**Background**
Packing and sorting lines need goods of up to 15 kg picked from a belt and set down again, turned to the right angle. The work is done by hand today, at a pace that people can't keep up. We want a ceiling-hung delta robot with four axes: three for position and one to turn the tool.

**Goals**
- Carry 15 kg, gripper included, over a 2,000 mm circle. The full circle must be reached over at least 450 mm of height, starting no more than 1,350 mm below the mounting face.
- Reach 7 m/s in any direction with light goods, in the middle of the working space.
- Turn the tool half a turn either way. Goods of 0.35 kg m² must make a half turn within 0.4 s.
- Return to a taught point within 0.2 mm.
- Hold the load if power fails, and let staff lower it by hand control.
- Let wearing parts be changed while the robot hangs.

**Constraints**
- Volume: 120 a year.
- Customers' frames have three pads, 120 degrees apart. Each has two M16 bolts 46 mm apart across the radius, with their midpoint on a 640 mm circle.
- Mass: 250 kg at most.
- Only cables may rise more than 100 mm above the mounting face.
- Tool face: ISO 9409-1-50-4-M6.
- Supply: three-phase 380 V, 6.1 kW at most. Controls stand in a separate cabinet.
- Environment: indoors, 0 to 45 °C, dust and splashes, IP54.
- Cost: a middle-priced machine. Price matters, but a stopped line costs the customer more.
- The maker is a machine builder with its own machining, sheet-metal, welding and assembly shops. Foundries, forges, extruders, plastics moulders, composite shops, coaters and drive makers are within reach.

**Design reasoning**

**Reach and load**

1. **Load cases.** With level arms in the middle, the payload alone asks 15 × 9.81 × 0.62 / 3 = 30 N m of each shoulder. The lower rim is far worse. I estimate 174 N m to hold 15 kg there and 469 N m with 1 g sideways; both are still to be tested.

2. **Linkage.** The shoulders lie 250 mm from the centre, the arms are 620 mm long, the rods 1,340 mm, and the platform joints lie 93 mm from the tool axis.
   - At the rim a rod swings asin(1,000/1,340) = 48° sideways. A 1,250 mm rod would swing 53°, but the ball's neck meets the cup's lining at about 52°.
   - The full circle is reached over 500 mm of height, starting 954 mm under the shoulders. The arms then use 44.9° up and 96.7° down, of a range of 45° and 98°.
   - Two arms' rods could lie parallel only at 104.7°, where 250 − 93 + 620 cos α = 0.

3. **Turning the tool.** A telescopic shaft from the base would have to stretch from about 0.9 m to 1.7 m, which takes more than one sliding stage. I put the motor on the platform instead and accept about 3.6 kg of moving motor and reducer.

**Drives**

4. **Shoulders.** Each has a 1.8 kW servo and a two-stage planetary reducer of ratio 31.
   - Torque: 11.5 × 31 × 0.95 = 339 N m, held to the reducer's 330 rated. Peak is held to 600 N m.
   - Speed: 4,500 rpm / 31 is 870°/s, or 9.4 m/s at the elbow. The slowest direction is along a rod, which in the middle stands 30° off the elbow's path: 9.4 × cos 30° = 8.2 m/s. Ratio 40 would give only 6.3 m/s.
   - The reducer's taper roller bearings carry the arm, so the shoulder needs no others.
   - The brake holds 16 × 31 = 496 N m at the arm.

5. **Tool axis.** A 400 W servo with ratio 20 gives 24 N m rated and 72 N m peak. The half turn asks 0.35 × 4π / 0.4² = 27 N m. The reducer's bearings carry the tool.

**The hanging base**

6. **Hub, brackets and blocks.** A one-piece base would be a casting over 700 mm across with machined faces all round. I split it into a central hub, three brackets that carry the drives, and three blocks that bolt to the frame. The bracket's cheek is 25 mm thick. Brackets and blocks are ductile iron because they take the stops' blows; the hub is grey iron. Each joint has one dowel in a round hole and one in a slot, so hole distances need no close tolerance.

7. **Stops.** Polyurethane buffers back up the software limits; the arm meets them at 45.3° up and 98.3° down. The lower one takes ½ × 3.2 kN/mm × 5.1² = 42 J. That doesn't stop an arm at full speed, so the drives ramp down first, and the motor windings are shorted through resistors whenever torque is off.

**Rods that come off**

8. **Ball joints.** Ordinary rod ends don't swing 48°. Open half cups on 22 mm balls do. Two spring units pull each rod pair together, each with about 407 N, from (107 − 72) mm × 11.6 N/mm. Their yokes pivot in line with the balls, so the springs keep their length as the rods swing. Held by springs alone, a cup would leave its ball once a crash spread the pair by 11 + 3 = 14 mm, and at full swing a rod could slip off both its balls at 11 × (1 − sin 48°) + 3 × cos 48° = 4.8 mm. So each draw rod has a collar inside its spring, which meets the sleeve's floor after 3 mm. It doesn't hinder the spreader, which only draws a loose unit out by 4 mm to its working length.

9. **Rod force.** The controller plans for 1,200 N in a rod.
   - Tube, 28 × 24 carbon fibre: buckles near π² × 70,000 × 13,900 / 1,340² = 5.3 kN. An aluminium tube of this size is about as stiff but 0.2 kg heavier, on every rod.
   - Stud neck, 9 mm: 1,200 × 15 / 71.6 = 251 MPa, in stainless bar tempered to 800 MPa. That leaves out fatigue and the sharp corner where the neck meets its cone. The corner needs a radius, and the neck's fatigue life has to be worked out before release.
   - Stud root: 1,200 N × 52 mm = 62 N m, held by 30 kN of preload.

10. **Arms and platform.** That preload presses the stud's hexagon on 148 mm² of aluminium, which is 203 MPa, and about 335 at the hexagon's corners once the rod's 62 N m is added. So both are 7075-T6; 6061 yields near 275. Milling from plate suits 360 arms a year and needs only a fixture, where a carbon arm would need bonded metal ends.

**Covers, cables and heat**

11. **Covers.** Each drive lies to the right of its arm, so the three make a pinwheel and three identical covers fit. A cover slides off along its drive. Slots 9.5 mm wide let heat out and keep fingers out.

12. **Cables.** Shoulder cables run inside the hub and through the brackets. The two tool leads follow the third arm and one rod, and are gripped on both sides of each loop that flexes. They plug in at both ends, as wear parts. The two supply connectors differ in size, so they can't be swapped.

**Making**
- Hub, brackets, blocks: sand cast with 1° of draft, and with stock on the machined faces, mostly about 3 mm. Repeated patterns pay at this volume.
- Covers: rotomoulded nylon, 5 mm wall, openings routed. An injection tool this large wouldn't pay for 360 a year.
- Arms, platform, motor adapters: milled from plate.
- Studs: turned, induction hardened, ball and pilot ground.
- Sockets, liners, pins, bushes, yoke bearings, sleeves, draw rods, tool flange: turned.
- Sleeve caps: sawn from hexagon bar and threaded.
- Lid, gasket, cover rails, cover and cable brackets, yokes, panels: laser-cut, and bent where needed.
- Springs: coiled from stainless wire.
- Bought: servos, reducers, buffers, tubes, seals, connectors, brake-release button, clips and screws.

**Assembly**
1. Fit sockets and release button to the hub, then brackets, blocks and buffers.
2. Bolt in the reducers, then the arms with their studs.
3. Fit adapters and servos; tighten each collet through the hole in the adapter's top and plug it. Screw the cover rails and brackets to the blocks.
4. Lay the cables, press in the grommets, close the lid.
5. Build the platform with its drive, and the tool flange with its pin already pressed in.
6. Bond the rods in a jig to length; press in liners and pins.
7. Build the spring units, set the rods on the balls, draw the springs out with a spreader and pin the yokes.
8. Plug in the tool leads. Zero each arm with an 8 mm pin through its bracket, and the tool with a gauge.
9. Slide on the covers.

**Check against the brief**
- 15 kg over 2,000 mm: met for reach and holding torque, by estimate. With 15 kg, moves outside a radius of about 600 mm must be slowed to keep rods under 1,200 N.
- Height of the full circle: met, 500 mm where 450 are asked, starting 1,226 mm below the mounting face, where 1,350 are allowed.
- 7 m/s in the middle: to be tested. The gearing allows 8.2 m/s in the slowest direction at mid-height, and about 5.6 m/s at the top of the space, but the controller also keeps each arm slow enough to stop within its range.
- Half turn either way in 0.4 s: met, 27 N m of 72.
- 0.2 mm: to be tested. At the worst spot of the rim, a change in the length of one arm's rods, from heat or liner wear, is magnified about five times.
- Holding on power failure: met for the arms, 496 N m against 174. The tool axis has no brake, so the tool can turn; the buyer has still to be asked whether it needs one. A button under the hub releases the arms' brakes. The cabinet's 24 V supply fails with the mains, so a 7 Ah battery backs it up and, once the arms have stopped, feeds only this button. The three brakes draw 3 × 0.9 = 2.7 A, so even half the charge lasts 3.5 / 2.7 = 1.3 hours, while sinking through the whole range, 143° at about 50° a second, takes 3 seconds. Lowering is to be tested.
- Parts changed while hanging: met for rods, liners and leads, but rods and liners need the spreader. For yoke bearings, studs, seals, servos and reducers it isn't shown; a trial change of each on a hanging robot has to settle it.
- Frame and tool face: met. Each block has two M16 threads 46 mm apart, with their midpoint on the 640 mm circle; the flange has four M6 on a 50 mm circle and a 31.5 mm pilot.
- Mass: met, 220 kg of 250.
- Height above the frame: met, 81 mm of 100.
- Supply: not yet sure, even with a limit in the controller. The motors' rated outputs total 5.8 kW, which leaves only 0.3 kW for losses if all four run at their rating at once. At about 90% efficiency they would draw 5.8 / 0.9 = 6.4 kW, so the controller holds their total output at 5.2 kW: 5.2 / 0.9 = 5.8 kW, and about 0.2 kW for the controls makes 6.0. Below an efficiency of 5.2 / 5.9 = 88% that would pass 6.1 kW, so the losses have to be measured and the limit lowered to suit. How far that slows heavy cycles, and whether light goods still reach 7 m/s, is to be tested.
- IP54 and 45 °C: to be tested. The ball joints run dry and unsealed.
- Cost: not costed; that has to be done, at 120 a year, before release.

A trade-off I accept: zeroing an arm means taking a cover off.

Two I don't accept. The buffers alone don't stop a fast arm: its stop from full speed by shorted windings, brake and buffer has to be worked out and tested, and the controller's speed limit set by the result. And the collars keep the joints from letting go in a crash, so rods, studs, yokes and yoke screws take the blow instead, and if one of them breaks, the platform could fall with its load. Before release, what they take in a crash has to be worked out and tested.

design.py (build123d, millimetres) builds the pieces and their assembly, and ends with product, the parts list, where each made piece names the folder of its shop programs. Its other words: bodies: what moves as one, the first standing still; joins: how the copies of a body hold; joints: a tree, each at 0 in the pose drawn; loops: pins that close a linkage; couples: gears, screws, belts and cables; springs: their two ends; cables: drawn only; order: each copy with the way it comes from, and how far; show: about six seconds of the product at work; stands: false if it is held, hung or bolted down; mounted: what a wall, door or bench holds; yearly: how many are made in a year; spec: the ratings, loads, sizes and flows of such a product; drives: what moves each axis; tools: tool points with their payload. Part 1 of 3:

FILE: design.py
"""Four-axis delta picking robot: 15 kg over a 2,000 mm circle, hung from three blocks."""

import functools
import math
from types import SimpleNamespace

from build123d import *


# ---------------------------------------------------------------- skeleton
# Base sizes are radii from the centre line, offsets across an arm (to the right, seen from outside) and heights over the shoulders.
MOUNT_H = 272
SHOULDER_R = 250
ARM_L = 620
ROD_L = 1340
PAIR_W = 204  # between the balls of a pair
PLATFORM_R = 93
AZIMUTHS = (-90, 30, 150)
THIRDS = (0, 120, 240)
LIFT = 22
ARM_UP, ARM_DOWN = 45, 98
SWING = 50  # rods to each side; the working space takes 48.3
ELBOW_R = SHOULDER_R + ARM_L * math.cos(math.radians(LIFT))
ELBOW_H = ARM_L * math.sin(math.radians(LIFT))
LEAN = math.degrees(math.asin((ELBOW_R - PLATFORM_R) / ROD_L))
PLATFORM_H = ELBOW_H - ROD_L * math.cos(math.radians(LEAN))

# ---------------------------------------------------------------- threads and fits
PITCH = {2.5: 0.45, 3: 0.5, 4: 0.7, 5: 0.8, 6: 1, 8: 1.25, 10: 1.5, 12: 1.75, 16: 2}
CORE = {3: 2.5, 4: 3.3, 5: 4.2, 6: 5, 8: 6.8, 10: 8.5, 12: 10.2, 16: 14}
CLEAR = {4: 4.5, 5: 5.5, 6: 6.6, 8: 9, 10: 11, 12: 13.5}
CAP_HEAD = {2.5: (4.5, 2), 4: (7, 3), 5: (8.5, 4), 6: (10, 5), 8: (13, 6), 10: (16, 8), 12: (18, 10)}  # ISO 4762: head, key
SUNK_HEAD = 2.24  # ISO 10642, times the thread
POINT = 118
LEAD_IN = 0.5
SLIP = 0.04  # a pilot under its H7 seat
DOWEL_ROOM = 2  # under a dowel's end
EDGE_BREAK = 0.3  # on the open edges of arms, platform and blocks; it is cut and not drawn
DRAFT = 1
STOCK = 3  # on cast faces that are machined

# ---------------------------------------------------------------- covers and panels
SLOT_W = 88
COVER_TOP, COVER_LOW = 228, -92
COVER_END, COVER_END_TOP, COVER_END_LOW = 646, 139, 28  # the blunt end between two arms
COVER_KNEE, COVER_KNEE_R, COVER_HEEL = 448, 72, 579  # where the slopes meet top and bottom
FRONT_R, FRONT_HOLLOW = 381, 1030  # the front at the slot, and its hollow
WELL_R, WELL_MOUTH_R, WELL_CHAMFER_H = 170, 206, 41
COVER_EDGE = 6
COVER_WALL, COVER_INNER_EDGE = 5, 2.5
WINDOW = (174, 340, -85, 203)  # inner, outer, bottom, top; low enough to pass over the drive's flanges
WINDOW_HEEL_R, WINDOW_R = 56, 14
NOTCH_IN = (244, 214)  # for the blocks, on the drive side and on the other, where the cover slides off aslant
NOTCH_GAP, NOTCH_LOW, NOTCH_R, NOTCH_DEPTH, WINDOW_DEPTH = 3, 144, 3.5, 57, 51
VENT_W, VENT_PITCH = 9.525, 16  # a router cutter's width, which keeps a finger out
INLETS, INLET_L, INLET_H = 11, 50, -10  # low in the well
OUTLETS, OUTLET_L, OUTLET_AT = 10, 65, (272, 100)  # high in the slot wall, where the next arm fans them
PANEL_T, PANEL_EDGE = 3, 2
PANEL_TOP, PANEL_LOW = 171, -28
PANEL_ROOT, PANEL_KNEE, PANEL_TIP, PANEL_NOSE_H = 45, 257, 394, 81
PANEL_CHIN_R, PANEL_NOSE_R, PANEL_KNEE_R = 80, 45, 77
SHEET_T, SHEET_R, RAIL_RELIEF = 4.76, 5, 13  # cover rail and bracket
RAIL_R, RAIL_END, RAIL_LOW, RAIL_TOP_W = 294, 290, 152, 40
RAIL_SCREWS, ANGLE_SCREW = [(319, 85), (319, 272)], (330, -78)
ANGLE_SPAN, ANGLE_W = (305, 345), 40
LEG_SCREW_R, LEG_SCREWS = 314, (164, 202)  # one over the other, against the cover's overhang

# ---------------------------------------------------------------- hub and lid
HUB_R, HUB_TOP, HUB_LOW = 162, 230, 20
HUB_WALL, HUB_FLOOR, HUB_FILLET = 24, 16, 6
PAD_R, PAD_W = 158, 94
FOOT_SCREWS = [(-18, 48), (18, 48), (-18, 128), (18, 128), (0, 188)]  # M12
FOOT_DOWELS = [(-28, 188), (30, 88)]
ENTRY_D, ENTRY_H, ENTRY_L, RUBBER_SQUEEZE = 40, 86, 16, 0.5
ENTRY_HOLES = [(7, 10), (-7, 7)]  # up and cable, for power and for the encoder
FLOOR_SEAT = HUB_LOW + 2  # the underside is faced, so that its fittings seal
LEAD_SOCKETS, LEAD_THREAD = [(70, -15), (70, -45)], (16, 1.5)  # M12 panel sockets of the fourth axis, toward the wired arm
LEAD_SOCKET_L, LEAD_PLUG_H, LEAD_PLUG_L = 20, 32, 29  # inside the hub; the angled plug's outlet
LEAD_KEY = (4, 2)  # the coding key's inner radius and width
BUTTON_R, BUTTON_THREAD, BUTTON_L, BUTTON_D, BUTTON_STROKE = 40, (19, 1), 30, 14, 2  # brake release under the hub
HUB_BORE_R, HUB_BORE_L, EARTH_H = 140, 55, 215
LUG_T, TOOTHED_T = 0.8, 0.6  # earth lug and its toothed washer
LID_T, LID_R, TONGUE_R, LID_CORNER, LID_EDGE = 4.76, 172, 245, 6, 4  # a tongue reaches to each block
GASKET_T, GASKET_W, GASKET_PLAY, RECESS_R, RECESS_DEPTH = 2, 4, 0.3, 145.5, 1.6  # squeezed a fifth, inside the screws
LID_SCREW_R, LID_SCREWS, LID_SCREW_START, HUB_THREAD_L = 150, 6, 30, 11
LID_TOP = HUB_TOP + LID_T
# The two connectors differ in size, so that neither hood fits the other's socket.
POWER = SimpleNamespace(azimuth=-60, flange=(45, 113), screws=(32, 103), cutout=(35, 82), foot=(43, 93), top=(41, 60))  # size 16B
SIGNAL = SimpleNamespace(azimuth=60, flange=(67, 88), screws=(48, 76), cutout=(40, 40), foot=(65, 65), top=(42, 42))
CONNECTORS = (POWER, SIGNAL)
PLUG_R, HOOD_H, HOOD_WALL = 107, 67, 3
PLUG_FLANGE_T, PLUG_BASE_H, INSERT_LOW = 4, 22, 8
GLAND_THREAD, GLAND_AF, GLAND_H, GLAND_BORE = 32, 36, 29, 21

# ---------------------------------------------------------------- drive bracket and mounting block
TOWER_W, TOWER_TOP, TOWER_FRONT = 82, 226, 259  # as cast, it has 3 of room to the block's recess and to the covers
FOOT_FRONT, FOOT_SEAT, FOOT_SEAT_D = 184, 181, 20
TOWER_BOX = (235, 115, 212)  # front, bottom and top of its hollow
LIP_TOP = 249
WEB_T, BAY_LOW, BAY_TOP = 11, 35, 105  # the floor of hollow and bay; the bay takes the cables and the lower screws
LUG_W, LUG_LOW, LUG_CHAMFER = 63, -90, (20, 25)  # carries the lower buffer
ROOT_EDGE = [(192, LUG_LOW, 5), (189, -36, 10), (193, -20, 10), (193, 8, 40), (203, 35, 40), (262, 131, 10)]  # the front of lug and tower follows the arm's sweep
CAST_R, ROOT_R = 6, 4
CHEEK_OUT, CHEEK_GAP, CHEEK_THREAD_L = 66, 3, 15
EAR_FRONT, EAR_R = 241, 8  # the cheek runs up the side of the tower, behind the block
CABLE_HOLE, CABLE_HOLE_D = (205, ENTRY_H), 36  # in foot and cheek; each servo plug passes beside the other's cable
BLOCK_IN, BLOCK_OUT, BLOCK_W = 247, 376, 108
BLOCK_ROOF, BLOCK_LOW, BLOCK_WALL = 20, 150, 22
BLOCK_CORNER, BLOCK_FILLET, BLOCK_RECESS_CORNER = 10, 3, 3.5
BLOCK_SCREWS = [(y, z) for y in (-22, 22) for z in (170, 198)]  # M10
BLOCK_DOWELS = [(-32, 184), (32, 184)]
BLOCK_SEAT_D, BLOCK_SEAT = 18, 270
WEDGE_LOW, WEDGE_SPAN, ROOF_CHAMFER = 209, (316, 356), 5  # the wedge carries the upper buffer; the roof's edge clears 6 of its stroke
CEILING_R, CEILING_SPAN, CEILING_THREAD_L = 320, 46, 26  # two M16 a block, their midpoint on the 640 circle
DOWEL_D, DOWEL_L = 8, 20
DOWEL_SLOT_L, DOWEL_SLOT_W = 10, DOWEL_D + 0.02  # a dowel that only clocks its piece slides into a slot, 8 F7, which points at the other dowel or at the spigot
DOWEL_DEPTH = DOWEL_L / 2 + DOWEL_ROOM
BUFFER_D, UPPER_BUFFER_D, BUFFER_H, BUFFER_DISC_T = 50, 40, 20, 3  # the upper has the longer lever, and is the softer
BUFFER_THREAD, BUFFER_STUD, BUFFER_THREAD_L = 10, 15, 17.5
UPPER_STOP, LOWER_STOP, LOWER_STOP_Z = (224, ARM_UP + 0.3), (68, -ARM_DOWN - 0.3), -9
ZERO_PIN = (100, 25)  # radius, and angle over the arm's chord: an 8 pin through the cheek holds the arm at LIFT to zero its encoder

# ---------------------------------------------------------------- bought drives
# Flange planetary reducers: z = 0 is the mounting face, the output looks along +z.
REDUCER = SimpleNamespace(  # its output runs in two preloaded taper roller bearings 32914
    ratio=31, last_stage=4, flange=145, flange_t=8, bolts=135, bolt_count=12, bolt=5, pilot=110, pilot_l=20, body=116, body_l=94,
    output=80, output_z=30, bearing=(70, 100, 20), bearing_z=(-9, -32), ring=92, stages=(-52, -76), gear_w=15, back_z=-78,
    input_bearing=(30, 55, 13), collet=46, collet_z=(-118, -98), clamp=6, shaft=22, shaft_z=-88, back_bolts=92, back_bolt=8)
TOOL_REDUCER = SimpleNamespace(
    ratio=20, last_stage=4, flange=110, flange_t=4, bolts=100, bolt_count=8, bolt=4, pilot=80, pilot_l=13.5, body=90, body_l=56.5,
    output=50, output_z=23.5, bearing=(50, 65, 7), bearing_z=(5, -3), ring=60, stages=(-12, -22), gear_w=6, back_z=-23,
    input_bearing=(20, 32, 7), collet=32, collet_z=(-45, -33), clamp=4, shaft=14, shaft_z=-25.5, back_bolts=70, back_bolt=5)
# AC servos: z = 0 is the flange face, the shaft looks along +z.
SERVO = SimpleNamespace(
    square=130, corner=165, flange_t=14, length=215, pilot=110, pilot_l=5, bolts=145, bolt=8, flute=8, shaft=22, shaft_l=58,
    bearing=(25, 52, 15), bearing_z=(-18, -150), stator=118, bore=68, stack=(-120, -35), winding=12, brake=(103, 36), encoder=(56, 14), encoder_z=-204)
TOOL_SERVO = SimpleNamespace(
    square=60, corner=80, flange_t=7, length=97, pilot=50, pilot_l=3, bolts=70, bolt=5, flute=5, shaft=14, shaft_l=30,
    bearing=(15, 32, 9), bearing_z=(-10, -74), stator=54, bore=29, stack=(-57, -18), winding=6, brake=None, encoder=(38, 12), encoder_z=-89)
AIR_GAP, END_PLAY = 0.5, 0.05
LIP_SQUEEZE, RIM_SQUEEZE = 0.4, 0.15  # of a shaft seal, on the radius
SERVO_PLUGS = [(-22, 88, -130, 27, 10), (18, 84, -185, 21, 7)]  # across, up, along, plug, cable
SERVO_PLUG_L = 62
TOOL_PLUGS = [(-23, 36), (-77, 38)]  # along the motor, length
TOOL_PLUG_W, TOOL_PLUG_H, TOOL_BARREL = 20, 12, (10.5, 26)
TOOL_SEAMS, TOOL_PAD = (7, 18), (40, 1.5)  # of the encoder's cap and the end shield, from the motor's end; the raised pad on that end
TOOL_CAP_SCREW_AT, TOOL_CAP_SCREW = (27, 15.5), (2.5, 8)  # out from the axis and along a side; thread and length
ADAPTER_L, ADAPTER_BORE, ADAPTER_RECESS = 55, 64, 4
ADAPTER_SEAT_D, ADAPTER_GRIP, ADAPTER_KEY_D, ADAPTER_THREAD_L = 15, 23, 12, 20

# ---------------------------------------------------------------- upper arm
ARM_W, ARM_HUB_R = 72, 48
ARM_BACK_R, ARM_BELLY_R = 1000, 1550
BAR_D, BAR_L, BAR_BLEND = 30, 100, 6.35
ARM_RIB, ARM_FLOOR, POCKET_R = 5, 10, 6.5
RIB_NODES = (100, 165, 228, 295, 358, 422, 467, 515, 552, 588)  # on back and belly in turn
POSTS, POST_W = (RIB_NODES[1], RIB_NODES[3]), 12  # upright ribs under the cable clips
TIP_POCKET = (596, 6, 25, 14, 77)  # place, length, width, slant
HUB_RECESS_D, HUB_FLANGE_T = 79, 20
HUB_BOLTS, HUB_PLACES, HUB_SPIGOT_D, HUB_SPIGOT_L = 63, 12, 40, 4  # ISO 9409-1-63 circle and pilot; one dowel and eleven M8
# A way sunk in the pocket side keeps cables or a hose within the arm's width, and lets them bend across the shoulder axis
WAY = [(-60, -60), (28, -60), (28, -14), (80, -14), (150, 16), (360, 16), (360, 56), (50, 56), (50, 80), (-60, 80)]
WAY_DEPTH, WAY_R = 14, 10
POST_CLIP, SIDE_CLIP, LUG_CLIP, CLIP_THREAD_L = 25, (RIB_NODES[5], 6, -30), (174, -15), 11.5  # the side clip's place and slant

# ---------------------------------------------------------------- ball joints and rods
BALL_D, NECK_D, NECK_FILLET = 22, 9, 2.5
STUD_REACH = (PAIR_W - BAR_L) / 2
STUD_AF, STUD_HEX_L, STUD_CONE_L = 18, 30, 7
STUD_THREAD, STUD_PITCH, STUD_CORE, STUD_L = 12, 1.25, 10.8, 46  # 30 kN of preload keep the shoulder down to 96 N m; a rod's 1,200 N make 62
STUD_PILOT_L, STUD_ROOT_R = 4, 0.5  # it has the thread's diameter
STUD_WAIST_D, STUD_WAIST_END, STUD_WAIST_R = 10, 28, 2  # stud and seat give 0.1 under the preload, which outlasts their bedding in
STUD_REAMED, STUD_TAPPED = STUD_WAIST_END - 2, STUD_L + 2
STUD_LOCK, STUD_LOCK_L, STUD_LOCK_AT = 3, 4, 7  # set screw on the waist, and its distance from the shoulder
HEAD_D, HEAD_FACE, PUSH_HOLE_D = 43, 3, 4
SOCKET_D, SOCKET_L, SOCKET_EDGE, SOCKET_BLEND = 36, 128, 3, 4
SCOOP_START, SCOOP_END, SCOOP_R = 15, 60, 72
SEAT_D, SEAT_DEPTH = 27, 3
LINER_PRESS, LINER_PLAY, LINER_RELIEF = 0.05, 0.08, (12, 11.5)  # about 100 N in or out; the press closes the play to 0.03
LINER_LEAD = 0.3
TUBE_D, TUBE_BORE = 28, 24
TUBE_START, GLUE_GAP, TUBE_ROOM = 88, 0.2, 0.5  # the tube ends short of the floor, so that the bonding jig sets the rod's length
SOCKET_HOLLOW_D, SOCKET_HOLLOW_END = 22, 64
PIVOT_AT = 78
PIN_D, PIN_L, PIN_PRESS, PIN_THREAD_L = 8, 31, 0.03, 10  # it ends inside the socket, whose hole pilots the bushes
YOKE_T, YOKE_W, YOKE_IN, YOKE_DEPTH, YOKE_BASE, YOKE_R, YOKE_EYE = 2.66, 18, 45.2, 46, 26, 3, 12
BUSH_D, BUSH_FLANGE, BUSH_EDGE = 22, 4.5, 1.5
COLLAR_L, COLLAR_PRESS, PIVOT_PLAY = 2.8, 0.05, 0.1  # of the bearing in a yoke's eye
JOURNAL_D, JOURNAL_L = PIN_D - SLIP, (YOKE_IN - PIN_L) / 2 + COLLAR_L + PIVOT_PLAY
BUSH_L = JOURNAL_L + BUSH_FLANGE
YOKE_SEAT = PAIR_W / 2 - YOKE_DEPTH
SLEEVE_D, SLEEVE_L, SLEEVE_EDGE = 31, 95, 1.5
SLEEVE_BORE, SLEEVE_FLOOR = 22.5, 5
CAP_AF, CAP_HEX_L = 24, 5
CAP_THREAD, CAP_PITCH, CAP_THREAD_L, CAP_RELIEF = 24, 1.5, 10, (21.8, 3)
SLEEVE_THREAD_L = CAP_THREAD_L + 2 * CAP_PITCH
DRAW_D = 10
DRAW_HEAD_D, DRAW_HEAD_L, DRAW_PLAY, DRAW_THREAD_L = 21.5, 4, 0.2, 12
DRAW_COLLAR, DRAW_STRETCH = (13, 6), 3  # inside the spring; it meets the sleeve's floor before a crash can free a rod
SPRING_D, SPRING_WIRE, SPRING_COILS, SPRING_FITTED, SPRING_FREE = 21, 3.2, 14, 72, 107  # 11.6 N/mm, 407 N
SLEEVE_START = YOKE_SEAT - CAP_HEX_L - SLEEVE_L
SPRING_START = SLEEVE_START + SLEEVE_FLOOR
DRAW_L = YOKE_SEAT + SPRING_START + SPRING_FITTED

# ---------------------------------------------------------------- cable ways
WIRED = 2  # the fourth axis is wired along the third arm and its left rod
TOOL_CABLE_D, TIES, TIE_TURN = 7, range(460, 961, 125), 120  # the cables lie on the rod's inner side
CLIP_W, CLIP_FOOT, CLIP_AXIS, CLIP_CABLES, CLIP_WALL = 12, 4, 8, (11, 19), 2.5  # the cables' height, and their distances from the screw
CABLE_BEND, FLEX_BEND, HUB_TURN_R = 3.2, 7.5, 85  # diameters, laid and flexing; where a cable in the hub turns toward its grommet
# A place on a connector's insert, and the height of the first bend; the slack under it lets the lid lift by 80.
SHOULDER_PINS = [[(6, 30, 60), (-8, 0, 70), (6, -30, 60)], [(11, -11, 55), (11, 11, 55), (-11, 0, 105)]]
TOOL_PINS, BUTTON_PIN, EARTH_PIN, SLACK_H = [(-8, -30, 110), (-11, -11, 130)], (-8, 15, 120), (-8, 30, 177), 195
# Corners of the free loops, for power and for the encoder. Each is long enough for the whole working space, and clear of the rods in it.
SHOULDER_LOOP = [[(260, -4), (72, 38)], [(256, 4), (69, 46)]]  # on the bracket, and on the arm
ELBOW_LOOP = [[(314, -56, 106), (287, -68, 260), (426, -149, 226)], [(303, -73, 123), (312, -59, 291), (409, -172, 210)]]  # on the arm
PLATFORM_LOOP = [[(-267, -41, 283), (-153, 68, 331)], [(-283, -44, 285), (-153, 78, 324)]]  # on the platform
SIDE_TURN, ELBOW_LEADS, PLATFORM_LEADS = (47, 62), (40, 45), (60, 65)  # straight runs from a clip or tie to the next corner
TOOL_PLUG_BENDS = [(70, 45), (23, 27)]  # under the bracket's clip, and out of the plug
MAST_W, MAST_FOOT, MAST_H, MAST_LEAN, MAST_R = 30, (58, 82), 170, 8, 7.5  # the cable bracket behind the tool motor: heel and toe, height, lean toward the motor, bend
MAST_SCREWS, MAST_CLIP = [(-75, -8), (-75, 8)], (-10, 8)  # the clip's screw, across and under the top

# ---------------------------------------------------------------- platform and tool flange
PLATE_T, LUG_ROOT_R, LUG_FILLET = 18, 78, 8
LUG_OUT_R = PLATFORM_R + PLATE_T / 2
BOSS_D, BOSS_LOW, BOSS_EDGE = 100, -28, 1
SEAL_D, SEAL_OD, SEAL_W, SEAL_SEAT_L, SEAL_LEAD = 60, 80, 8, 8.5, (1.5, 4)
PLATFORM_BORE, PILOT_DEPTH, PLATFORM_THREAD_L = 72, 14.5, 10
FLANGE_D, FLANGE_LOW, FLANGE_STEP, FLANGE_TOP = 63, -52, -29, -11.5
FLANGE_BOLTS, FLANGE_THREAD_L, FLANGE_PILOT, FLANGE_PILOT_DEPTH, FLANGE_DOWEL = 50, 10, 31.5, 17, (6, 9)  # ISO 9409-1-50-4-M6
FLANGE_SCREW_CIRCLE, FLANGE_SCREWS, FLANGE_PIN_R, FLANGE_PIN_D = 21, 6, 19, 5
FLANGE_PIN_SHANK, FLANGE_PIN_HEAD, FLANGE_PIN_LAND, FLANGE_PIN_FLANK = 10, 5, 1.5, 30  # a diamond pin, pressed into the flange
FLANGE_PIN_PRESS, FLANGE_PIN_PLAY = 0.02, 0.01  # shank p6, head g6
FLANGE_PIN_COLLAR, FLANGE_PIN_SEAT = (7, 2), (7.5, 2.2)  # across and high: the collar stops the press, and is shut in by the reducer
GAUGE_R = 70  # under the platform: a gauge from a dowel hole here to the flange's zeroes the tool; two M4 beside it take a valve or a hose
OUTPUT_Z = PLATE_T / 2 - TOOL_REDUCER.output_z
TOOL_SERVO_Z = PLATE_T / 2 + TOOL_REDUCER.body_l
SHOULDER_Z = -PLATFORM_H - FLANGE_LOW

UP = (Align.CENTER, Align.CENTER, Align.MIN)
DOWN = (Align.CENTER, Align.CENTER, Align.MAX)
FLIP = Rot(180, 0, 0)


# ================================================================ shared features
def polar(radius, angle):
    return radius * math.cos(math.radians(angle)), radius * math.sin(math.radians(angle))


def circle_of(diameter, count, start=0):
    return [polar(diameter / 2, start + 360 * k / count) for k in range(count)]


HUB_DOWEL, *HUB_SCREWS = circle_of(HUB_BOLTS, HUB_PLACES)


def facing(point, normal):
    """A place on a face: z looks out of the metal."""
    return Plane(origin=point, z_dir=normal).location


def point_length(d):
    return d / 2 / math.tan(math.radians(POINT / 2))


def turned(*corners):
    """A solid of revolution about z through (radius, z) corners."""
    with BuildPart() as solid:
        with BuildSketch(Plane.XZ):
            Polygon(*corners, align=None)
        revolve(axis=Axis.Z)
    return solid.part


def ring(bore, outer, low, high):
    return turned((bore / 2, low), (outer / 2, low), (outer / 2, high), (bore / 2, high))


def rounded_outline(corners):
    """A face through (x, y, radius) corners."""
    with BuildSketch() as outline:
        Polygon(*[c[:2] for c in corners], align=None)
        for x, y, radius in corners:
            if radius:
                fillet(outline.vertices().sort_by_distance((x, y, 0))[0], radius)
    return outline.sketch


@functools.cache
def drilled(d, depth):
    return turned((0, 0), (d / 2, 0), (d / 2, -depth), (0, -depth - point_length(d)))


def core_depth(d, depth):
    return depth + 3 * PITCH[d]


@functools.cache
def tapped(d, depth):
    """A blind thread, drilled three pitches deeper."""
    core, deep = CORE[d], core_depth(d, depth)
    return turned((0, 0), (d / 2, 0), (d / 2, -depth), (core / 2, -depth), (core / 2, -deep), (0, -deep - point_length(core)))


@functools.cache
def countersunk(d, depth):
    mouth, hole = SUNK_HEAD * d / 2, CLEAR[d] / 2
    return turned((0, 0), (mouth, 0), (hole, hole - mouth), (hole, -depth), (0, -depth))


@functools.cache
def register(d, depth):
    """A flat-bottomed seat with its lead-in."""
    return turned((0, 0), (d / 2 + LEAD_IN, 0), (d / 2, -LEAD_IN), (d / 2, -depth), (0, -depth))


@functools.cache
def dowel_slot():
    """A slip fit on a dowel across y, and free along x; with its lead-in."""
    with BuildPart() as slot:
        with BuildSketch(-Plane.XY):
            SlotOverall(DOWEL_SLOT_L, DOWEL_SLOT_W)
        extrude(amount=DOWEL_DEPTH)
        with BuildSketch(-Plane.XY):
            SlotOverall(DOWEL_SLOT_L + 2 * LEAD_IN, DOWEL_SLOT_W + 2 * LEAD_IN)
        extrude(amount=LEAD_IN, taper=45)
    return slot.part


def hole_and_slot(first, second, normal):
    """The places of a pair of dowels on a face: the first one's hole, and the slot that points at it."""
    return facing(first, normal), Plane(second, Vector(first) - Vector(second), normal).location


@functools.cache
def stud_seat():
    """A reamed pilot and the thread behind it; the cores of a pair meet."""
    with BuildPart() as seat:
        add(register(STUD_THREAD, STUD_TAPPED))
        Cylinder(STUD_CORE / 2, BAR_L / 2, align=DOWN)
    return seat.part


def arch_centre(to_hub, to_tip):
    x = (to_hub**2 - to_tip**2 + ARM_L**2) / (2 * ARM_L)
    return Vector(x, -math.sqrt(to_hub**2 - x**2))


BACK_CENTRE = arch_centre(ARM_BACK_R - ARM_HUB_R, ARM_BACK_R - BAR_D / 2)
BELLY_CENTRE = arch_centre(ARM_BELLY_R + ARM_HUB_R, ARM_BELLY_R + BAR_D / 2)


def on_arch(centre, radius, x):
    return Vector(x, centre.Y + math.sqrt(radius**2 - (x - centre.X) ** 2))


def buffer_seat(centre, radius, out, x, angle):
    """Where a buffer stands whose face meets an arch of the arm squarely, in the bracket's axes; z looks at the arm."""
    point = on_arch(centre, radius, x)
    normal = (point - centre).normalized() * out
    return Pos(SHOULDER_R, 0) * Rot(0, 0, angle) * Plane(point + normal * BUFFER_H, (0, 0, 1), -normal).location


UPRIGHT = Rot(90, 0, 0)  # a bracket's axes in those of its block
UPPER_SEAT = UPRIGHT * buffer_seat(BACK_CENTRE, ARM_BACK_R, 1, *UPPER_STOP)
LOWER_SEAT = Pos(0, 0, LOWER_STOP_Z) * buffer_seat(BELLY_CENTRE, ARM_BELLY_R, -1, *LOWER_STOP)


@functools.cache
def buffer_hole():
    """A spot face and its thread."""
    with BuildPart() as hole:
        Cylinder(BUFFER_D / 2, 2 * STOCK, align=UP)
        add(tapped(BUFFER_THREAD, BUFFER_THREAD_L))
    return hole.part


# ================================================================ base
@functools.cache
def hub_room():
    with BuildPart() as room:
        with BuildSketch(Plane.XY.offset(HUB_TOP + STOCK)):
            Circle(HUB_R - HUB_WALL)
        extrude(amount=HUB_LOW + HUB_FLOOR - HUB_TOP - STOCK, taper=DRAFT)
        fillet(room.edges().sort_by(Axis.Z)[0], HUB_FILLET)
    return room.part


@functools.cache
def hub_drum():
    """The outside as cast, with stock on the rim and on the three pads."""
    top, height = HUB_TOP + STOCK, HUB_TOP + STOCK - HUB_LOW
    draft = height * math.tan(math.radians(DRAFT))
    with BuildPart() as pad:
        for z, front, width in ((top, PAD_R + 2 * STOCK, PAD_W), (HUB_LOW, PAD_R + 2 * STOCK - draft, TOWER_W)):
            with BuildSketch(Plane.XY.offset(z)):
                with Locations((front, 0)):
                    RectangleRounded(HUB_WALL, width, 3, align=(Align.MAX, Align.CENTER))
        loft()
    with BuildPart() as drum:
        with Locations((0, 0, HUB_LOW)):
            Cone(HUB_R - draft, HUB_R, height, align=UP)
        with PolarLocations(0, len(THIRDS)):
            add(pad.part)
        fillet(drum.edges(Select.NEW).filter_by(lambda e: abs((e @ 1 - e @ 0).Z) > height / 2), 3)
    return drum.part


def earth_place():
    """On the bored wall, opposite the first arm; x looks down."""
    return Plane((0.1 - HUB_BORE_R, 0, EARTH_H), (0, 0, -1), (1, 0, 0)).location


def floor_places():
    """Under the hub, z looking down: the two sockets of the fourth axis, then the brake release; each with its thread."""
    under = Pos(0, 0, FLOOR_SEAT) * FLIP
    return [(Rot(0, 0, THIRDS[WIRED]) * Pos(*at) * under, LEAD_THREAD) for at in LEAD_SOCKETS] + [(Pos(BUTTON_R, 0) * under, BUTTON_THREAD)]


def make_base_hub():
    with BuildPart() as hub:
        add(hub_drum())
        add(hub_room(), mode=Mode.SUBTRACT)
        split(bisect_by=Plane.XY.offset(HUB_TOP), keep=Keep.BOTTOM)
        split(bisect_by=Plane.XY.offset(FLOOR_SEAT))
        for angle in THIRDS:
            pad = Plane.YZ.offset(PAD_R).rotated((0, 0, angle))
            pad.origin = (*polar(PAD_R, angle), 0)
            split(bisect_by=pad, keep=Keep.BOTTOM)
            with Locations(pad):
                with Locations(*FOOT_SCREWS):
                    Cylinder(12 / 2, HUB_WALL + 8, align=DOWN, mode=Mode.SUBTRACT)
                with Locations(*FOOT_DOWELS):
                    add(drilled(DOWEL_D, DOWEL_DEPTH), mode=Mode.SUBTRACT)
                with Locations((0, ENTRY_H)):
                    add(register(ENTRY_D, HUB_WALL + 8), mode=Mode.SUBTRACT)
        with Locations((0, 0, HUB_TOP)):
            with PolarLocations(LID_SCREW_R, LID_SCREWS, LID_SCREW_START):
                add(tapped(5, HUB_THREAD_L), mode=Mode.SUBTRACT)
            Cylinder(RECESS_R, RECESS_DEPTH, align=DOWN, mode=Mode.SUBTRACT)
            Cylinder(HUB_BORE_R, HUB_BORE_L, align=DOWN, mode=Mode.SUBTRACT)  # bare metal for the earth lug
        with Locations(earth_place()):
            add(tapped(5, HUB_THREAD_L), mode=Mode.SUBTRACT)
        for place, (d, _) in floor_places():
            with Locations(place):
                Cylinder(d / 2, HUB_FLOOR, align=DOWN, mode=Mode.SUBTRACT)
    return hub.part


def lid_outline():
    with BuildSketch() as outline:
        Circle(LID_R)
        with PolarLocations(0, len(THIRDS)):
            Rectangle(TONGUE_R, BLOCK_W, align=(Align.MIN, Align.CENTER))
        fillet(outline.vertices(), LID_CORNER)
    return outline.sketch


def connector_place(c):
    return Rot(0, 0, c.azimuth) * Pos(PLUG_R, 0)


def make_top_lid():
    """It laps over the covers' inner edges and the brackets' towers."""
    with BuildPart() as lid:
        extrude(lid_outline(), amount=LID_T)
        fillet(lid.faces().sort_by(Axis.Z)[-1].edges(), LID_EDGE)
        with BuildSketch():
            for c in CONNECTORS:
                with Locations(connector_place(c)):
                    RectangleRounded(*c.cutout, 3)
                    with GridLocations(*c.screws, 2, 2):
                        Circle(4 / 2)
        extrude(amount=LID_T, mode=Mode.SUBTRACT)
        with Locations((0, 0, LID_T)):
            with PolarLocations(LID_SCREW_R, LID_SCREWS, LID_SCREW_START):
                add(countersunk(5, LID_T), mode=Mode.SUBTRACT)
    return lid.part


def make_lid_gasket():
    with BuildPart() as gasket:
        with BuildSketch():
            Circle(RECESS_R - GASKET_PLAY)
            Circle(RECESS_R - GASKET_PLAY - GASKET_W, mode=Mode.SUBTRACT)
        extrude(amount=GASKET_T)
    return gasket.part


def window_corners(inset):
    inner, outer, low, high = WINDOW
    return [(inner + inset, low + inset, WINDOW_HEEL_R - inset), (outer - inset, low + inset, WINDOW_R - inset),
            (outer - inset, high - inset, WINDOW_R - inset), (inner + inset, high - inset, WINDOW_R - inset)]


PARTING = Plane.XY.offset(-TOWER_W / 2)


def cheek_outline():
    """It fills the cover's window, but for the corner that the block takes."""
    heel, toe, (outer, top, r), back = window_corners(CHEEK_GAP)
    return rounded_outline([heel, toe, (outer, NOTCH_LOW, r), (EAR_FRONT, NOTCH_LOW, EAR_R), (EAR_FRONT, top, r), back])


def tower_outline():
    """Lug, foot and tower in one."""
    back, front = PAD_R - STOCK, TOWER_FRONT + STOCK
    heel = [(back, LUG_LOW + LUG_CHAMFER[1], CAST_R), (back + LUG_CHAMFER[0], LUG_LOW, CAST_R)]
    return rounded_outline([*heel, *ROOT_EDGE, (front, LIP_TOP, 3), (BLOCK_IN, LIP_TOP, 3), (BLOCK_IN, TOWER_TOP, 3), (back, TOWER_TOP, 3)])


def rooted(outline, height):
    with BuildPart() as body:
        with BuildSketch(PARTING):
            add(outline)
        extrude(amount=height, taper=DRAFT)
        with BuildSketch(PARTING):
            Rectangle(2 * ARM_L, 2 * ARM_L)
        extrude(amount=-math.copysign(2 * TOWER_W, height))
        fillet(body.edges().filter_by(lambda e: abs(e.center().Z - PARTING.origin.Z) < 0.01 and e.length < ARM_L), ROOT_R)
    return body.part


def cast_pocket(corners, floor):
    """What the sand leaves free, from the left side down to a floor so far over the parting."""
    with BuildPart() as pocket:
        with BuildSketch(PARTING.offset(TOWER_W)):
            add(rounded_outline(corners))
        extrude(amount=floor - TOWER_W, taper=DRAFT)
        fillet(pocket.faces().sort_by(Axis.Z)[0].edges(), ROOT_R)
    return pocket.part


@functools.cache
def bracket_casting():
    """x outward, y up, z to the left of the arm. The parting lies between the tower and the cheek that carries the reducer.
    The cheek is rooted on the lug, the foot and the tower's closed box, and filleted to them on both sides."""
    box_front, box_low, box_top = TOWER_BOX
    clear, past, below = WINDOW[1], PAD_R - 4 * CAST_R, LUG_LOW - 2 * CAST_R
    with BuildPart() as casting:
        with BuildSketch(PARTING):
            add(tower_outline())
            add(cheek_outline())
        extrude(amount=TOWER_W + STOCK, both=True)
        add(rooted(tower_outline(), TOWER_W), mode=Mode.INTERSECT)
        add(rooted(cheek_outline(), TOWER_W / 2 - CHEEK_OUT - STOCK), mode=Mode.INTERSECT)
        add(cast_pocket([(x, y, CAST_R) for x, y in ((FOOT_FRONT, box_low), (box_front, box_low), (box_front, box_top), (FOOT_FRONT, box_top))], WEB_T), mode=Mode.SUBTRACT)
        add(cast_pocket([(x, y, CAST_R) for x, y in ((FOOT_FRONT, BAY_LOW), (clear, BAY_LOW), (clear, BAY_TOP), (FOOT_FRONT, BAY_TOP))], WEB_T), mode=Mode.SUBTRACT)
        step = [(past, below), (clear, below), (clear, ENTRY_H), (FOOT_FRONT, ENTRY_H), (FOOT_FRONT, HUB_LOW), (past, HUB_LOW)]  # the fourth axis's leads pass beside the lug
        add(cast_pocket([(x, y, CAST_R) for x, y in step], LUG_W), mode=Mode.SUBTRACT)
        with BuildSketch(PARTING):
            with Locations((SHOULDER_R, 0)):
                Circle(REDUCER.pilot / 2 - STOCK)
        extrude(amount=-TOWER_W / 2, taper=-DRAFT, mode=Mode.SUBTRACT)
    return casting.part


ZERO_HOLE = Pos(SHOULDER_R, 0, -CHEEK_OUT) * Pos(*polar(ZERO_PIN[0], ZERO_PIN[1] + LIFT)) * FLIP
LUG_CLIP_PLACE = Pos(*LUG_CLIP, LUG_W - TOWER_W / 2) * Rot(0, 0, 90)
FOOT_HOLE, FOOT_SLOT = hole_and_slot(*[(PAD_R, z, -y) for y, z in FOOT_DOWELS], (-1, 0, 0))


def make_drive_bracket():
    with BuildPart() as bracket:
        add(bracket_casting())
        split(bisect_by=Plane.XY.offset(-CHEEK_OUT))
        split(bisect_by=Plane.YZ.offset(PAD_R))
        with Locations((TOWER_FRONT, BLOCK_LOW - 1, 0)):
            Box(2 * STOCK, LIP_TOP, TOWER_W + 2, align=(Align.MIN, Align.MIN, Align.CENTER), mode=Mode.SUBTRACT)
        with Locations(Pos(SHOULDER_R, 0, -CHEEK_OUT) * FLIP):  # reducer seat
            add(register(REDUCER.pilot, CHEEK_OUT - TOWER_W / 2 + ROOT_R), mode=Mode.SUBTRACT)
            with PolarLocations(REDUCER.bolts / 2, REDUCER.bolt_count, 180 / REDUCER.bolt_count):
                add(tapped(REDUCER.bolt, CHEEK_THREAD_L), mode=Mode.SUBTRACT)
        with Locations((*CABLE_HOLE, -CHEEK_OUT)):
            Cylinder(CABLE_HOLE_D / 2, CHEEK_OUT - TOWER_W / 2 + WEB_T + ROOT_R, align=UP, mode=Mode.SUBTRACT)
        with Locations(*[facing((FOOT_SEAT, z, -y), (1, 0, 0)) for y, z in FOOT_SCREWS]):  # the upper three are reached through the front
            Cylinder(CLEAR[12] / 2, FOOT_SEAT - PAD_R, align=DOWN, mode=Mode.SUBTRACT)
            Cylinder(FOOT_SEAT_D / 2, TOWER_FRONT + STOCK - FOOT_SEAT, align=UP, mode=Mode.SUBTRACT)
        with Locations(facing((PAD_R, ENTRY_H, 0), (-1, 0, 0))):
            Cylinder(CABLE_HOLE_D / 2, FOOT_FRONT + CAST_R - PAD_R, align=DOWN, mode=Mode.SUBTRACT)
        with Locations(FOOT_HOLE, *[facing((TOWER_FRONT, z, -y), (1, 0, 0)) for y, z in BLOCK_DOWELS]):
            add(drilled(DOWEL_D, DOWEL_DEPTH), mode=Mode.SUBTRACT)
        with Locations(FOOT_SLOT):
            add(dowel_slot(), mode=Mode.SUBTRACT)
        with Locations(*[facing((TOWER_FRONT, z, -y), (1, 0, 0)) for y, z in BLOCK_SCREWS]):
            add(tapped(10, TOWER_FRONT - TOWER_BOX[0] + 3), mode=Mode.SUBTRACT)
        with Locations(LOWER_SEAT):
            add(buffer_hole(), mode=Mode.SUBTRACT)
        with Locations(ZERO_HOLE):
            Cylinder(DOWEL_D / 2, CHEEK_OUT - TOWER_W / 2, align=DOWN, mode=Mode.SUBTRACT)
        with Locations(LUG_CLIP_PLACE):
            add(tapped(4, CLIP_THREAD_L), mode=Mode.SUBTRACT)
    return bracket.part


@functools.cache
def block_channel():
    """The room for the arm, as cast: under the wedge, under the roof, and out past the roof's chamfer."""
    roof, low, run = MOUNT_H - BLOCK_ROOF, BLOCK_LOW - STOCK, ROOF_CHAMFER + 2 * STOCK
    edge = BLOCK_OUT - ROOF_CHAMFER
    with BuildPart() as channel:
        with BuildSketch(Plane.XY.offset(low)):
            with Locations((TOWER_FRONT + BLOCK_WALL, 0)):
                RectangleRounded(BLOCK_OUT - BLOCK_IN, SLOT_W, BLOCK_CORNER, align=(Align.MIN, Align.CENTER))
        extrude(amount=MOUNT_H - low, taper=DRAFT)
        with BuildSketch(Plane.XZ):
            add(rounded_outline([(BLOCK_IN, low, 0), (edge + run, low, 0), (edge + run, roof + run, 0), (edge, roof, BLOCK_FILLET), (WEDGE_SPAN[1], roof, 2 * BLOCK_FILLET),
                                 (WEDGE_SPAN[0], WEDGE_LOW, BLOCK_FILLET), (BLOCK_IN, WEDGE_LOW, 0)]))
        extrude(amount=BLOCK_W, both=True, mode=Mode.INTERSECT)
        ceiling = channel.edges().filter_by(lambda e: min((e @ 0).Z, (e @ 1).Z) > low + 1 and e.center().X < edge + run - 0.1)
        fillet([e for e in ceiling if abs(e.center().Y) > 1 or e.center().X < WEDGE_SPAN[0] - BLOCK_CORNER], BLOCK_FILLET)
    return channel.part


BLOCK_HOLE, BLOCK_SLOT = hole_and_slot(*[(TOWER_FRONT, y, z) for y, z in BLOCK_DOWELS], (-1, 0, 0))


def make_mounting_block():
    """A hood over the slot; its back wall bolts to the bracket, its roof to the ceiling frame."""
    roof = MOUNT_H - BLOCK_ROOF
    with BuildPart() as block:
        with BuildSketch(Plane.XY.offset(BLOCK_LOW)):
            with Locations((BLOCK_IN, 0)):
                Rectangle(BLOCK_OUT - BLOCK_IN, BLOCK_W, align=(Align.MIN, Align.CENTER))
        extrude(amount=MOUNT_H - BLOCK_LOW)
        add(block_channel(), mode=Mode.SUBTRACT)
        with BuildSketch(Plane.YZ.offset(BLOCK_IN)):  # recess for the bracket's tower
            with Locations((0, roof)):
                RectangleRounded(SLOT_W, MOUNT_H - BLOCK_LOW, BLOCK_RECESS_CORNER, align=(Align.CENTER, Align.MAX))
        extrude(amount=TOWER_FRONT - BLOCK_IN, mode=Mode.SUBTRACT)
        with Locations(*[facing((BLOCK_SEAT, y, z), (1, 0, 0)) for y, z in BLOCK_SCREWS]):
            Cylinder(CLEAR[10] / 2, BLOCK_WALL, align=DOWN, mode=Mode.SUBTRACT)
            Cylinder(BLOCK_SEAT_D / 2, BLOCK_WALL, align=UP, mode=Mode.SUBTRACT)
        with Locations(BLOCK_HOLE):
            add(drilled(DOWEL_D, DOWEL_DEPTH), mode=Mode.SUBTRACT)
        with Locations(BLOCK_SLOT):
            add(dowel_slot(), mode=Mode.SUBTRACT)
        with Locations((CEILING_R, 0, MOUNT_H)):
            with GridLocations(0, CEILING_SPAN, 1, 2):
                add(tapped(16, CEILING_THREAD_L), mode=Mode.SUBTRACT)
        with Locations(UPPER_SEAT):
            add(buffer_hole(), mode=Mode.SUBTRACT)
        with Locations(*[facing((LEG_SCREW_R, 0, z), (0, 1, 0)) for z in LEG_SCREWS]):
            Cylinder(6 / 2, BLOCK_W, mode=Mode.SUBTRACT)
    return block.part


def key_hole_place():
    """Where the key goes in to the collet's screw."""
    x, _, z = clamp_screw(REDUCER).position
    return facing((x, SERVO.square / 2, z + REDUCER.body_l), (0, 1, 0))


def make_motor_adapter():
    """z = 0 bears on the reducer; the servo bolts to the far face."""
    with BuildPart() as adapter:
        with BuildSketch(Plane.XY.offset(ADAPTER_RECESS)):
            Rectangle(SERVO.square, SERVO.square)
            Circle(SERVO.corner / 2, mode=Mode.INTERSECT)
        extrude(amount=-ADAPTER_L - ADAPTER_RECESS)
        Hole(ADAPTER_BORE / 2)
        with Locations((0, 0, ADAPTER_RECESS)):
            add(register(REDUCER.body, ADAPTER_RECESS), mode=Mode.SUBTRACT)
        with Locations(Pos(0, 0, -ADAPTER_L) * FLIP):
            add(register(SERVO.pilot, SERVO.pilot_l + 1), mode=Mode.SUBTRACT)
            with PolarLocations(SERVO.bolts / 2, 4, 45):
                add(tapped(SERVO.bolt, ADAPTER_THREAD_L), mode=Mode.SUBTRACT)
            with PolarLocations(REDUCER.back_bolts / 2, 4, 45):
                CounterBoreHole(CLEAR[REDUCER.back_bolt] / 2, ADAPTER_SEAT_D / 2, ADAPTER_L - ADAPTER_GRIP, ADAPTER_L)
        with Locations(key_hole_place()):
            Cylinder(ADAPTER_KEY_D / 2, SERVO.square / 2 - 20, align=DOWN, mode=Mode.SUBTRACT)
    return adapter.part

# ================================================================ covers
def cover_body(inset):
    """The closed form of a cover, or the room inside it. x runs midway between two arms."""
    def shift(run, rise):  # how far a slope moves along x
        return inset * math.hypot(run, rise) / rise

    upper = (COVER_END - COVER_KNEE, COVER_TOP - COVER_END_TOP)
    lower = (COVER_END - COVER_HEEL, COVER_END_LOW - COVER_LOW)
    top, low, end = COVER_TOP - inset, COVER_LOW + inset, COVER_END - inset
    flare = (WELL_MOUTH_R - WELL_R) / WELL_CHAMFER_H
    cone = shift(WELL_MOUTH_R - WELL_R, WELL_CHAMFER_H)
    with BuildPart() as body:
        with BuildSketch(Plane.XZ):
            add(rounded_outline([
                (0, low, 0), (COVER_HEEL - shift(*lower) + inset * lower[0] / lower[1], low, 0),
                (end, COVER_END_LOW + (shift(*lower) - inset) * lower[1] / lower[0], 0),
                (end, COVER_END_TOP - (shift(*upper) - inset) * upper[1] / upper[0], 0),
                (COVER_KNEE - shift(*upper) + inset * upper[0] / upper[1], top, COVER_KNEE_R - inset), (0, top, 0)]))
        extrude(amount=FRONT_R, both=True)
        for side in (-1, 1):
            with Locations(Rot(0, 0, 60 * side)):
                with Locations((FRONT_R + FRONT_HOLLOW, 0)):  # hollow front
                    Cylinder(FRONT_HOLLOW + inset, 3 * COVER_TOP, mode=Mode.SUBTRACT)
                with Locations((0, side * (FRONT_R - SLOT_W / 2 - inset))):  # slot wall
                    Box(4 * FRONT_R, 2 * FRONT_R, 3 * COVER_TOP, mode=Mode.SUBTRACT)
        add(turned((0, COVER_LOW), (WELL_MOUTH_R + cone, COVER_LOW), (WELL_R + inset, COVER_LOW + WELL_CHAMFER_H + (cone - inset) / flare),
                   (WELL_R + inset, COVER_TOP), (0, COVER_TOP)), mode=Mode.SUBTRACT)
        knee = [e for e in body.edges() if e.geom_type == GeomType.LINE and abs(e.center().Y) < 1 and abs(e.center().X - COVER_KNEE) < COVER_KNEE_R]
        fillet([e for e in body.edges() if e not in knee], COVER_INNER_EDGE if inset else COVER_EDGE)
    return body.part


def cover_screw_places():
    return [(Rot(0, 0, -60) * Pos(*at, COVER_TOP)) for at in RAIL_SCREWS] + [Rot(0, 0, 60) * Pos(*ANGLE_SCREW, COVER_TOP)]


def slot_plane(side):
    """The middle plane of the slot on the cover's drive side (-1) or on its other (1): x outward, y up."""
    return Plane(origin=(0, 0, 0), x_dir=(*polar(1, 60 * side), 0), z_dir=(*polar(1, 60 * side - 90), 0))


def window_outline():
    return rounded_outline(window_corners(0))


def notch_outline(inner):
    outer = BLOCK_OUT + NOTCH_GAP
    return rounded_outline([(inner, NOTCH_LOW, NOTCH_R), (outer, NOTCH_LOW, NOTCH_R), (outer, MOUNT_H, NOTCH_R), (inner, MOUNT_H, NOTCH_R)])


INLET_PLACES = GridLocations(VENT_PITCH, 0, INLETS, 1).local_locations
OUTLET_PLACES = GridLocations(VENT_PITCH, 0, OUTLETS, 1).local_locations


def make_cover():
    """A vented shell that slides on along its drive."""
    with BuildPart() as cover:
        add(cover_body(0))
        add(cover_body(COVER_WALL), mode=Mode.SUBTRACT)
        with BuildSketch(slot_plane(-1)):
            add(window_outline())
        extrude(amount=-WINDOW_DEPTH, mode=Mode.SUBTRACT)
        for side, inner in zip((-1, 1), NOTCH_IN):  # notches for the blocks
            with BuildSketch(slot_plane(side)):
                add(notch_outline(inner))
            extrude(amount=side * NOTCH_DEPTH, mode=Mode.SUBTRACT)
        with BuildSketch(Plane.YZ):  # air comes in from the well
            with Locations(*[Pos(0, INLET_H) * at for at in INLET_PLACES]):
                SlotOverall(INLET_L, VENT_W, rotation=90)
        extrude(amount=WELL_R + 2 * COVER_WALL, mode=Mode.SUBTRACT)
        with BuildSketch(slot_plane(1)):  # and leaves into the next slot
            with Locations(*[Pos(*OUTLET_AT) * at for at in OUTLET_PLACES]):
                SlotOverall(OUTLET_L, VENT_W, rotation=90)
        extrude(amount=WINDOW_DEPTH, mode=Mode.SUBTRACT)
        with Locations(*cover_screw_places()):
            add(countersunk(4, COVER_WALL), mode=Mode.SUBTRACT)
    return cover.part


PANEL_CORNERS = [(PANEL_ROOT, PANEL_LOW, 0), (PANEL_TIP, PANEL_LOW, PANEL_CHIN_R), (PANEL_TIP, PANEL_NOSE_H, PANEL_NOSE_R),
                 (PANEL_KNEE, PANEL_TOP, PANEL_KNEE_R), (PANEL_ROOT, PANEL_TOP, 0)]


def panel_rim(plate):
    """The edges of the face that shows, but for the one at the slot."""
    front = plate.faces().filter_by(GeomType.CYLINDER).sort_by(SortBy.AREA)[-2:].sort_by(Axis.X)[-1]
    return front.edges().sort_by(Axis.Y)[1:]


@functools.cache
def panel_plate():
    """A raised plate, bent to the hollow front of the cover."""
    with BuildPart() as blank:
        with BuildSketch(Plane.YZ):
            add(rounded_outline(PANEL_CORNERS))
        extrude(amount=2 * FRONT_R)
        with Locations((FRONT_R + FRONT_HOLLOW, 0)):
            Cylinder(FRONT_HOLLOW, 3 * COVER_TOP, mode=Mode.SUBTRACT)
    with BuildPart() as plate:
        thicken(blank.faces().sort_by(Axis.X).filter_by(GeomType.CYLINDER).sort_by(SortBy.AREA)[-1], amount=PANEL_T)
    return plate.part


def make_right_panel():
    with BuildPart() as panel:
        add(panel_plate())
        fillet(panel_rim(panel), PANEL_EDGE)
    return panel.part


def make_left_panel():
    with BuildPart() as panel:
        add(make_right_panel())
        mirror(about=Plane.XZ, mode=Mode.REPLACE)
    return panel.part


def bent_section(corner, first, second):
    """The section of one square bend: its outer corner and the two legs along +x and -y."""
    x, y = corner
    return rounded_outline([(x, y, SHEET_R + SHEET_T), (x, y - second, 0), (x + SHEET_T, y - second, 0), (x + SHEET_T, y - SHEET_T, SHEET_R), (x + first, y - SHEET_T, 0), (x + first, y, 0)])


def make_cover_rail():
    """An angle that reaches from the block's right leg along the drive and carries the cover's top."""
    top, leg, relief = COVER_TOP - COVER_WALL, BLOCK_W / 2, RAIL_RELIEF
    with BuildPart() as rail:
        with BuildSketch(Plane.XZ.offset(-leg - relief)):
            add(bent_section((RAIL_R, top), RAIL_TOP_W, top - RAIL_LOW))
        extrude(amount=leg + relief - RAIL_END)
        with BuildSketch(Plane((0, 0, top - relief), (1, 0, 0), (0, 0, -1))):
            add(bent_section((RAIL_R, -leg), ANGLE_SPAN[1] - RAIL_R, relief))
        extrude(amount=top - relief - RAIL_LOW)
        with Locations(*[facing((LEG_SCREW_R, leg, z), (0, 1, 0)) for z in LEG_SCREWS]):
            Cylinder(CLEAR[6] / 2, SHEET_T, align=UP, mode=Mode.SUBTRACT)
        with Locations(*[(x, y, top) for x, y in RAIL_SCREWS]):
            Cylinder(4 / 2, SHEET_T, align=DOWN, mode=Mode.SUBTRACT)
    return rail.part


def make_cover_bracket():
    """A short angle on the block's left leg."""
    top, leg = COVER_TOP - COVER_WALL, BLOCK_W / 2
    with BuildPart() as angle:
        with BuildSketch(Plane((ANGLE_SPAN[1], 0, 0), (0, -1, 0), (-1, 0, 0))):
            add(bent_section((leg, top), ANGLE_W, top - RAIL_LOW))
        extrude(amount=ANGLE_SPAN[1] - ANGLE_SPAN[0])
        with Locations(*[facing((LEG_SCREW_R, -leg, z), (0, -1, 0)) for z in LEG_SCREWS]):
            Cylinder(CLEAR[6] / 2, SHEET_T, align=UP, mode=Mode.SUBTRACT)
        with Locations((*ANGLE_SCREW, top)):
            Cylinder(4 / 2, SHEET_T, align=DOWN, mode=Mode.SUBTRACT)
    return angle.part


# ================================================================ upper arm
def arm_outline():
    """Two arches, each tangent to the hub and to the elbow barrel."""
    hub, tip = Vector(0, 0), Vector(ARM_L, 0)
    back = [BACK_CENTRE + (c - BACK_CENTRE).normalized() * ARM_BACK_R for c in (hub, tip)]
    belly = [BELLY_CENTRE + (c - BELLY_CENTRE).normalized() * ARM_BELLY_R for c in (hub, tip)]
    with BuildSketch() as outline:
        with BuildLine():
            ThreePointArc(back[0], (-ARM_HUB_R, 0), belly[0])
            RadiusArc(*belly, ARM_BELLY_R)
            ThreePointArc(belly[1], (ARM_L + BAR_D / 2, 0), back[1])
            RadiusArc(*back, ARM_BACK_R)
        make_face()
    return outline.sketch


def arm_pockets():
    """Triangles between the ribs of the truss, and one slot near the tip."""
    arches = [(BACK_CENTRE, ARM_BACK_R - ARM_RIB / 2), (BELLY_CENTRE, ARM_BELLY_R + ARM_RIB / 2)]
    nodes = [on_arch(*arches[k % 2], x) for k, x in enumerate(RIB_NODES)]
    with BuildSketch() as pockets:
        for k in range(len(nodes) - 2):
            with BuildSketch() as bay:
                with BuildLine():
                    Polyline(*nodes[k:k + 3])
                    RadiusArc(nodes[k], nodes[k + 2], arches[k % 2][1])
                make_face()
                offset(amount=-ARM_RIB / 2, kind=Kind.INTERSECTION)
                if RIB_NODES[k + 1] in POSTS:
                    with Locations((RIB_NODES[k + 1], 0)):
                        Rectangle(POST_W, ARM_L, mode=Mode.SUBTRACT)
                fillet(bay.vertices(), POCKET_R)
        with Locations(TIP_POCKET[:2]):
            SlotOverall(*TIP_POCKET[2:4], rotation=TIP_POCKET[4])
    return pockets.sketch


def way_outline():
    return rounded_outline([(x, y, WAY_R) for x, y in WAY])


def clip_places():
    """Each cable clip's screw on the arm: z out of the face, x toward the cables."""
    x, y, slant = SIDE_CLIP
    return [Pos(post, POST_CLIP, ARM_W / 2 - WAY_DEPTH) * Rot(0, 0, 90) for post in POSTS] + [Pos(x, y, ARM_W / 2) * Rot(0, 0, slant)]


@functools.cache
def round_barrel():
    """What is milled off a side: all but the barrel and its blend. z = 0 is the side."""
    barrel, far, high = BAR_D / 2, ARM_L + 2 * ARM_HUB_R, (BAR_L - ARM_W) / 2
    with BuildPart() as waste:
        with BuildSketch(Plane.XZ):
            add(rounded_outline([(barrel, 0, BAR_BLEND), (far, 0, 0), (far, high, 0), (barrel, high, 0)]))
        revolve(axis=Axis.Z)
    return waste.part


HUB_SLOT = Pos(*HUB_DOWEL, -ARM_W / 2) * FLIP  # it points at the spigot


def make_upper_arm():
    """x from shoulder to elbow, y up; the pockets open toward +z, the plain side bolts to the reducer."""
    with BuildPart() as arm:
        extrude(arm_outline(), amount=BAR_L / 2, both=True)
        for side in (-1, 1):
            with Locations(Plane((ARM_L, 0, side * ARM_W / 2), (-1, 0, 0), (0, 0, side))):
                add(round_barrel(), mode=Mode.SUBTRACT)
        with BuildSketch(Plane.XY.offset(BAR_L / 2)):
            add(arm_pockets())
        extrude(amount=ARM_FLOOR - (ARM_W + BAR_L) / 2, mode=Mode.SUBTRACT)
        with BuildSketch(Plane.XY.offset(ARM_W / 2)):
            add(way_outline())
        extrude(amount=-WAY_DEPTH, mode=Mode.SUBTRACT)
        with Locations((0, 0, ARM_W / 2)):
            Cylinder(HUB_RECESS_D / 2, ARM_W - HUB_FLANGE_T, align=DOWN, mode=Mode.SUBTRACT)
        with Locations(*HUB_SCREWS):
            Cylinder(CLEAR[8] / 2, ARM_W, mode=Mode.SUBTRACT)
        with Locations(Pos(0, 0, -ARM_W / 2) * FLIP):
            spigot = (HUB_SPIGOT_D - SLIP) / 2
            add(turned((0, 0), (spigot, 0), (spigot, HUB_SPIGOT_L - LEAD_IN), (spigot - LEAD_IN, HUB_SPIGOT_L), (0, HUB_SPIGOT_L)))
        with Locations(HUB_SLOT):
            add(dowel_slot(), mode=Mode.SUBTRACT)
        with Locations(Pos(*polar(*ZERO_PIN), -ARM_W / 2) * FLIP):
            add(drilled(DOWEL_D, DOWEL_DEPTH), mode=Mode.SUBTRACT)
        for side in (-1, 1):
            with Locations(facing((ARM_L, 0, side * BAR_L / 2), (0, 0, side))):
                add(stud_seat(), mode=Mode.SUBTRACT)
            with Locations(facing((ARM_L, 0, side * (BAR_L / 2 - STUD_LOCK_AT)), (0, 1, 0))):
                Cylinder(STUD_LOCK / 2, BAR_D, align=UP, mode=Mode.SUBTRACT)
        with Locations(*clip_places()):
            add(tapped(4, CLIP_THREAD_L), mode=Mode.SUBTRACT)
    return arm.part


# ================================================================ ball joints, rods and spring units
def run_out(d):
    """How long the waist's radius takes to rise to a diameter."""
    return math.sqrt(STUD_WAIST_R**2 - (STUD_WAIST_R - (d - STUD_WAIST_D) / 2) ** 2)


WAIST_SPAN = (run_out(STUD_THREAD) - STUD_WAIST_END, -STUD_PILOT_L - run_out(STUD_THREAD - SLIP))


def stud_profile(grind=0.0):
    """The turned outline of a ball stud: z = 0 is its shoulder."""
    ball, neck, body = BALL_D / 2 + grind, NECK_D / 2, STUD_AF / math.sqrt(3)
    pilot, thread, waist = (STUD_THREAD - SLIP) / 2, STUD_THREAD / 2, STUD_WAIST_D / 2
    blend = Vector(neck + NECK_FILLET, STUD_REACH - math.sqrt((ball + NECK_FILLET) ** 2 - (neck + NECK_FILLET) ** 2))
    centre = Vector(0, STUD_REACH)
    touch = centre + (blend - centre).normalized() * ball
    with BuildLine() as outline:
        Polyline((0, -STUD_L), (thread - 1, -STUD_L), (thread, 1 - STUD_L), (thread, -STUD_WAIST_END))
        RadiusArc((thread, -STUD_WAIST_END), (waist, WAIST_SPAN[0]), STUD_WAIST_R)
        Line((waist, WAIST_SPAN[0]), (waist, WAIST_SPAN[1]))
        RadiusArc((waist, WAIST_SPAN[1]), (pilot, -STUD_PILOT_L), STUD_WAIST_R)
        Line((pilot, -STUD_PILOT_L), (pilot, -STUD_ROOT_R))
        RadiusArc((pilot, -STUD_ROOT_R), (pilot + STUD_ROOT_R, 0), STUD_ROOT_R)
        Polyline((pilot + STUD_ROOT_R, 0), (body, 0), (body, STUD_HEX_L), (neck, STUD_HEX_L + STUD_CONE_L), (neck, blend.Y))
        RadiusArc((neck, blend.Y), touch, NECK_FILLET)
        ThreePointArc(touch, (ball, STUD_REACH), (0, STUD_REACH + ball))
    return outline.line
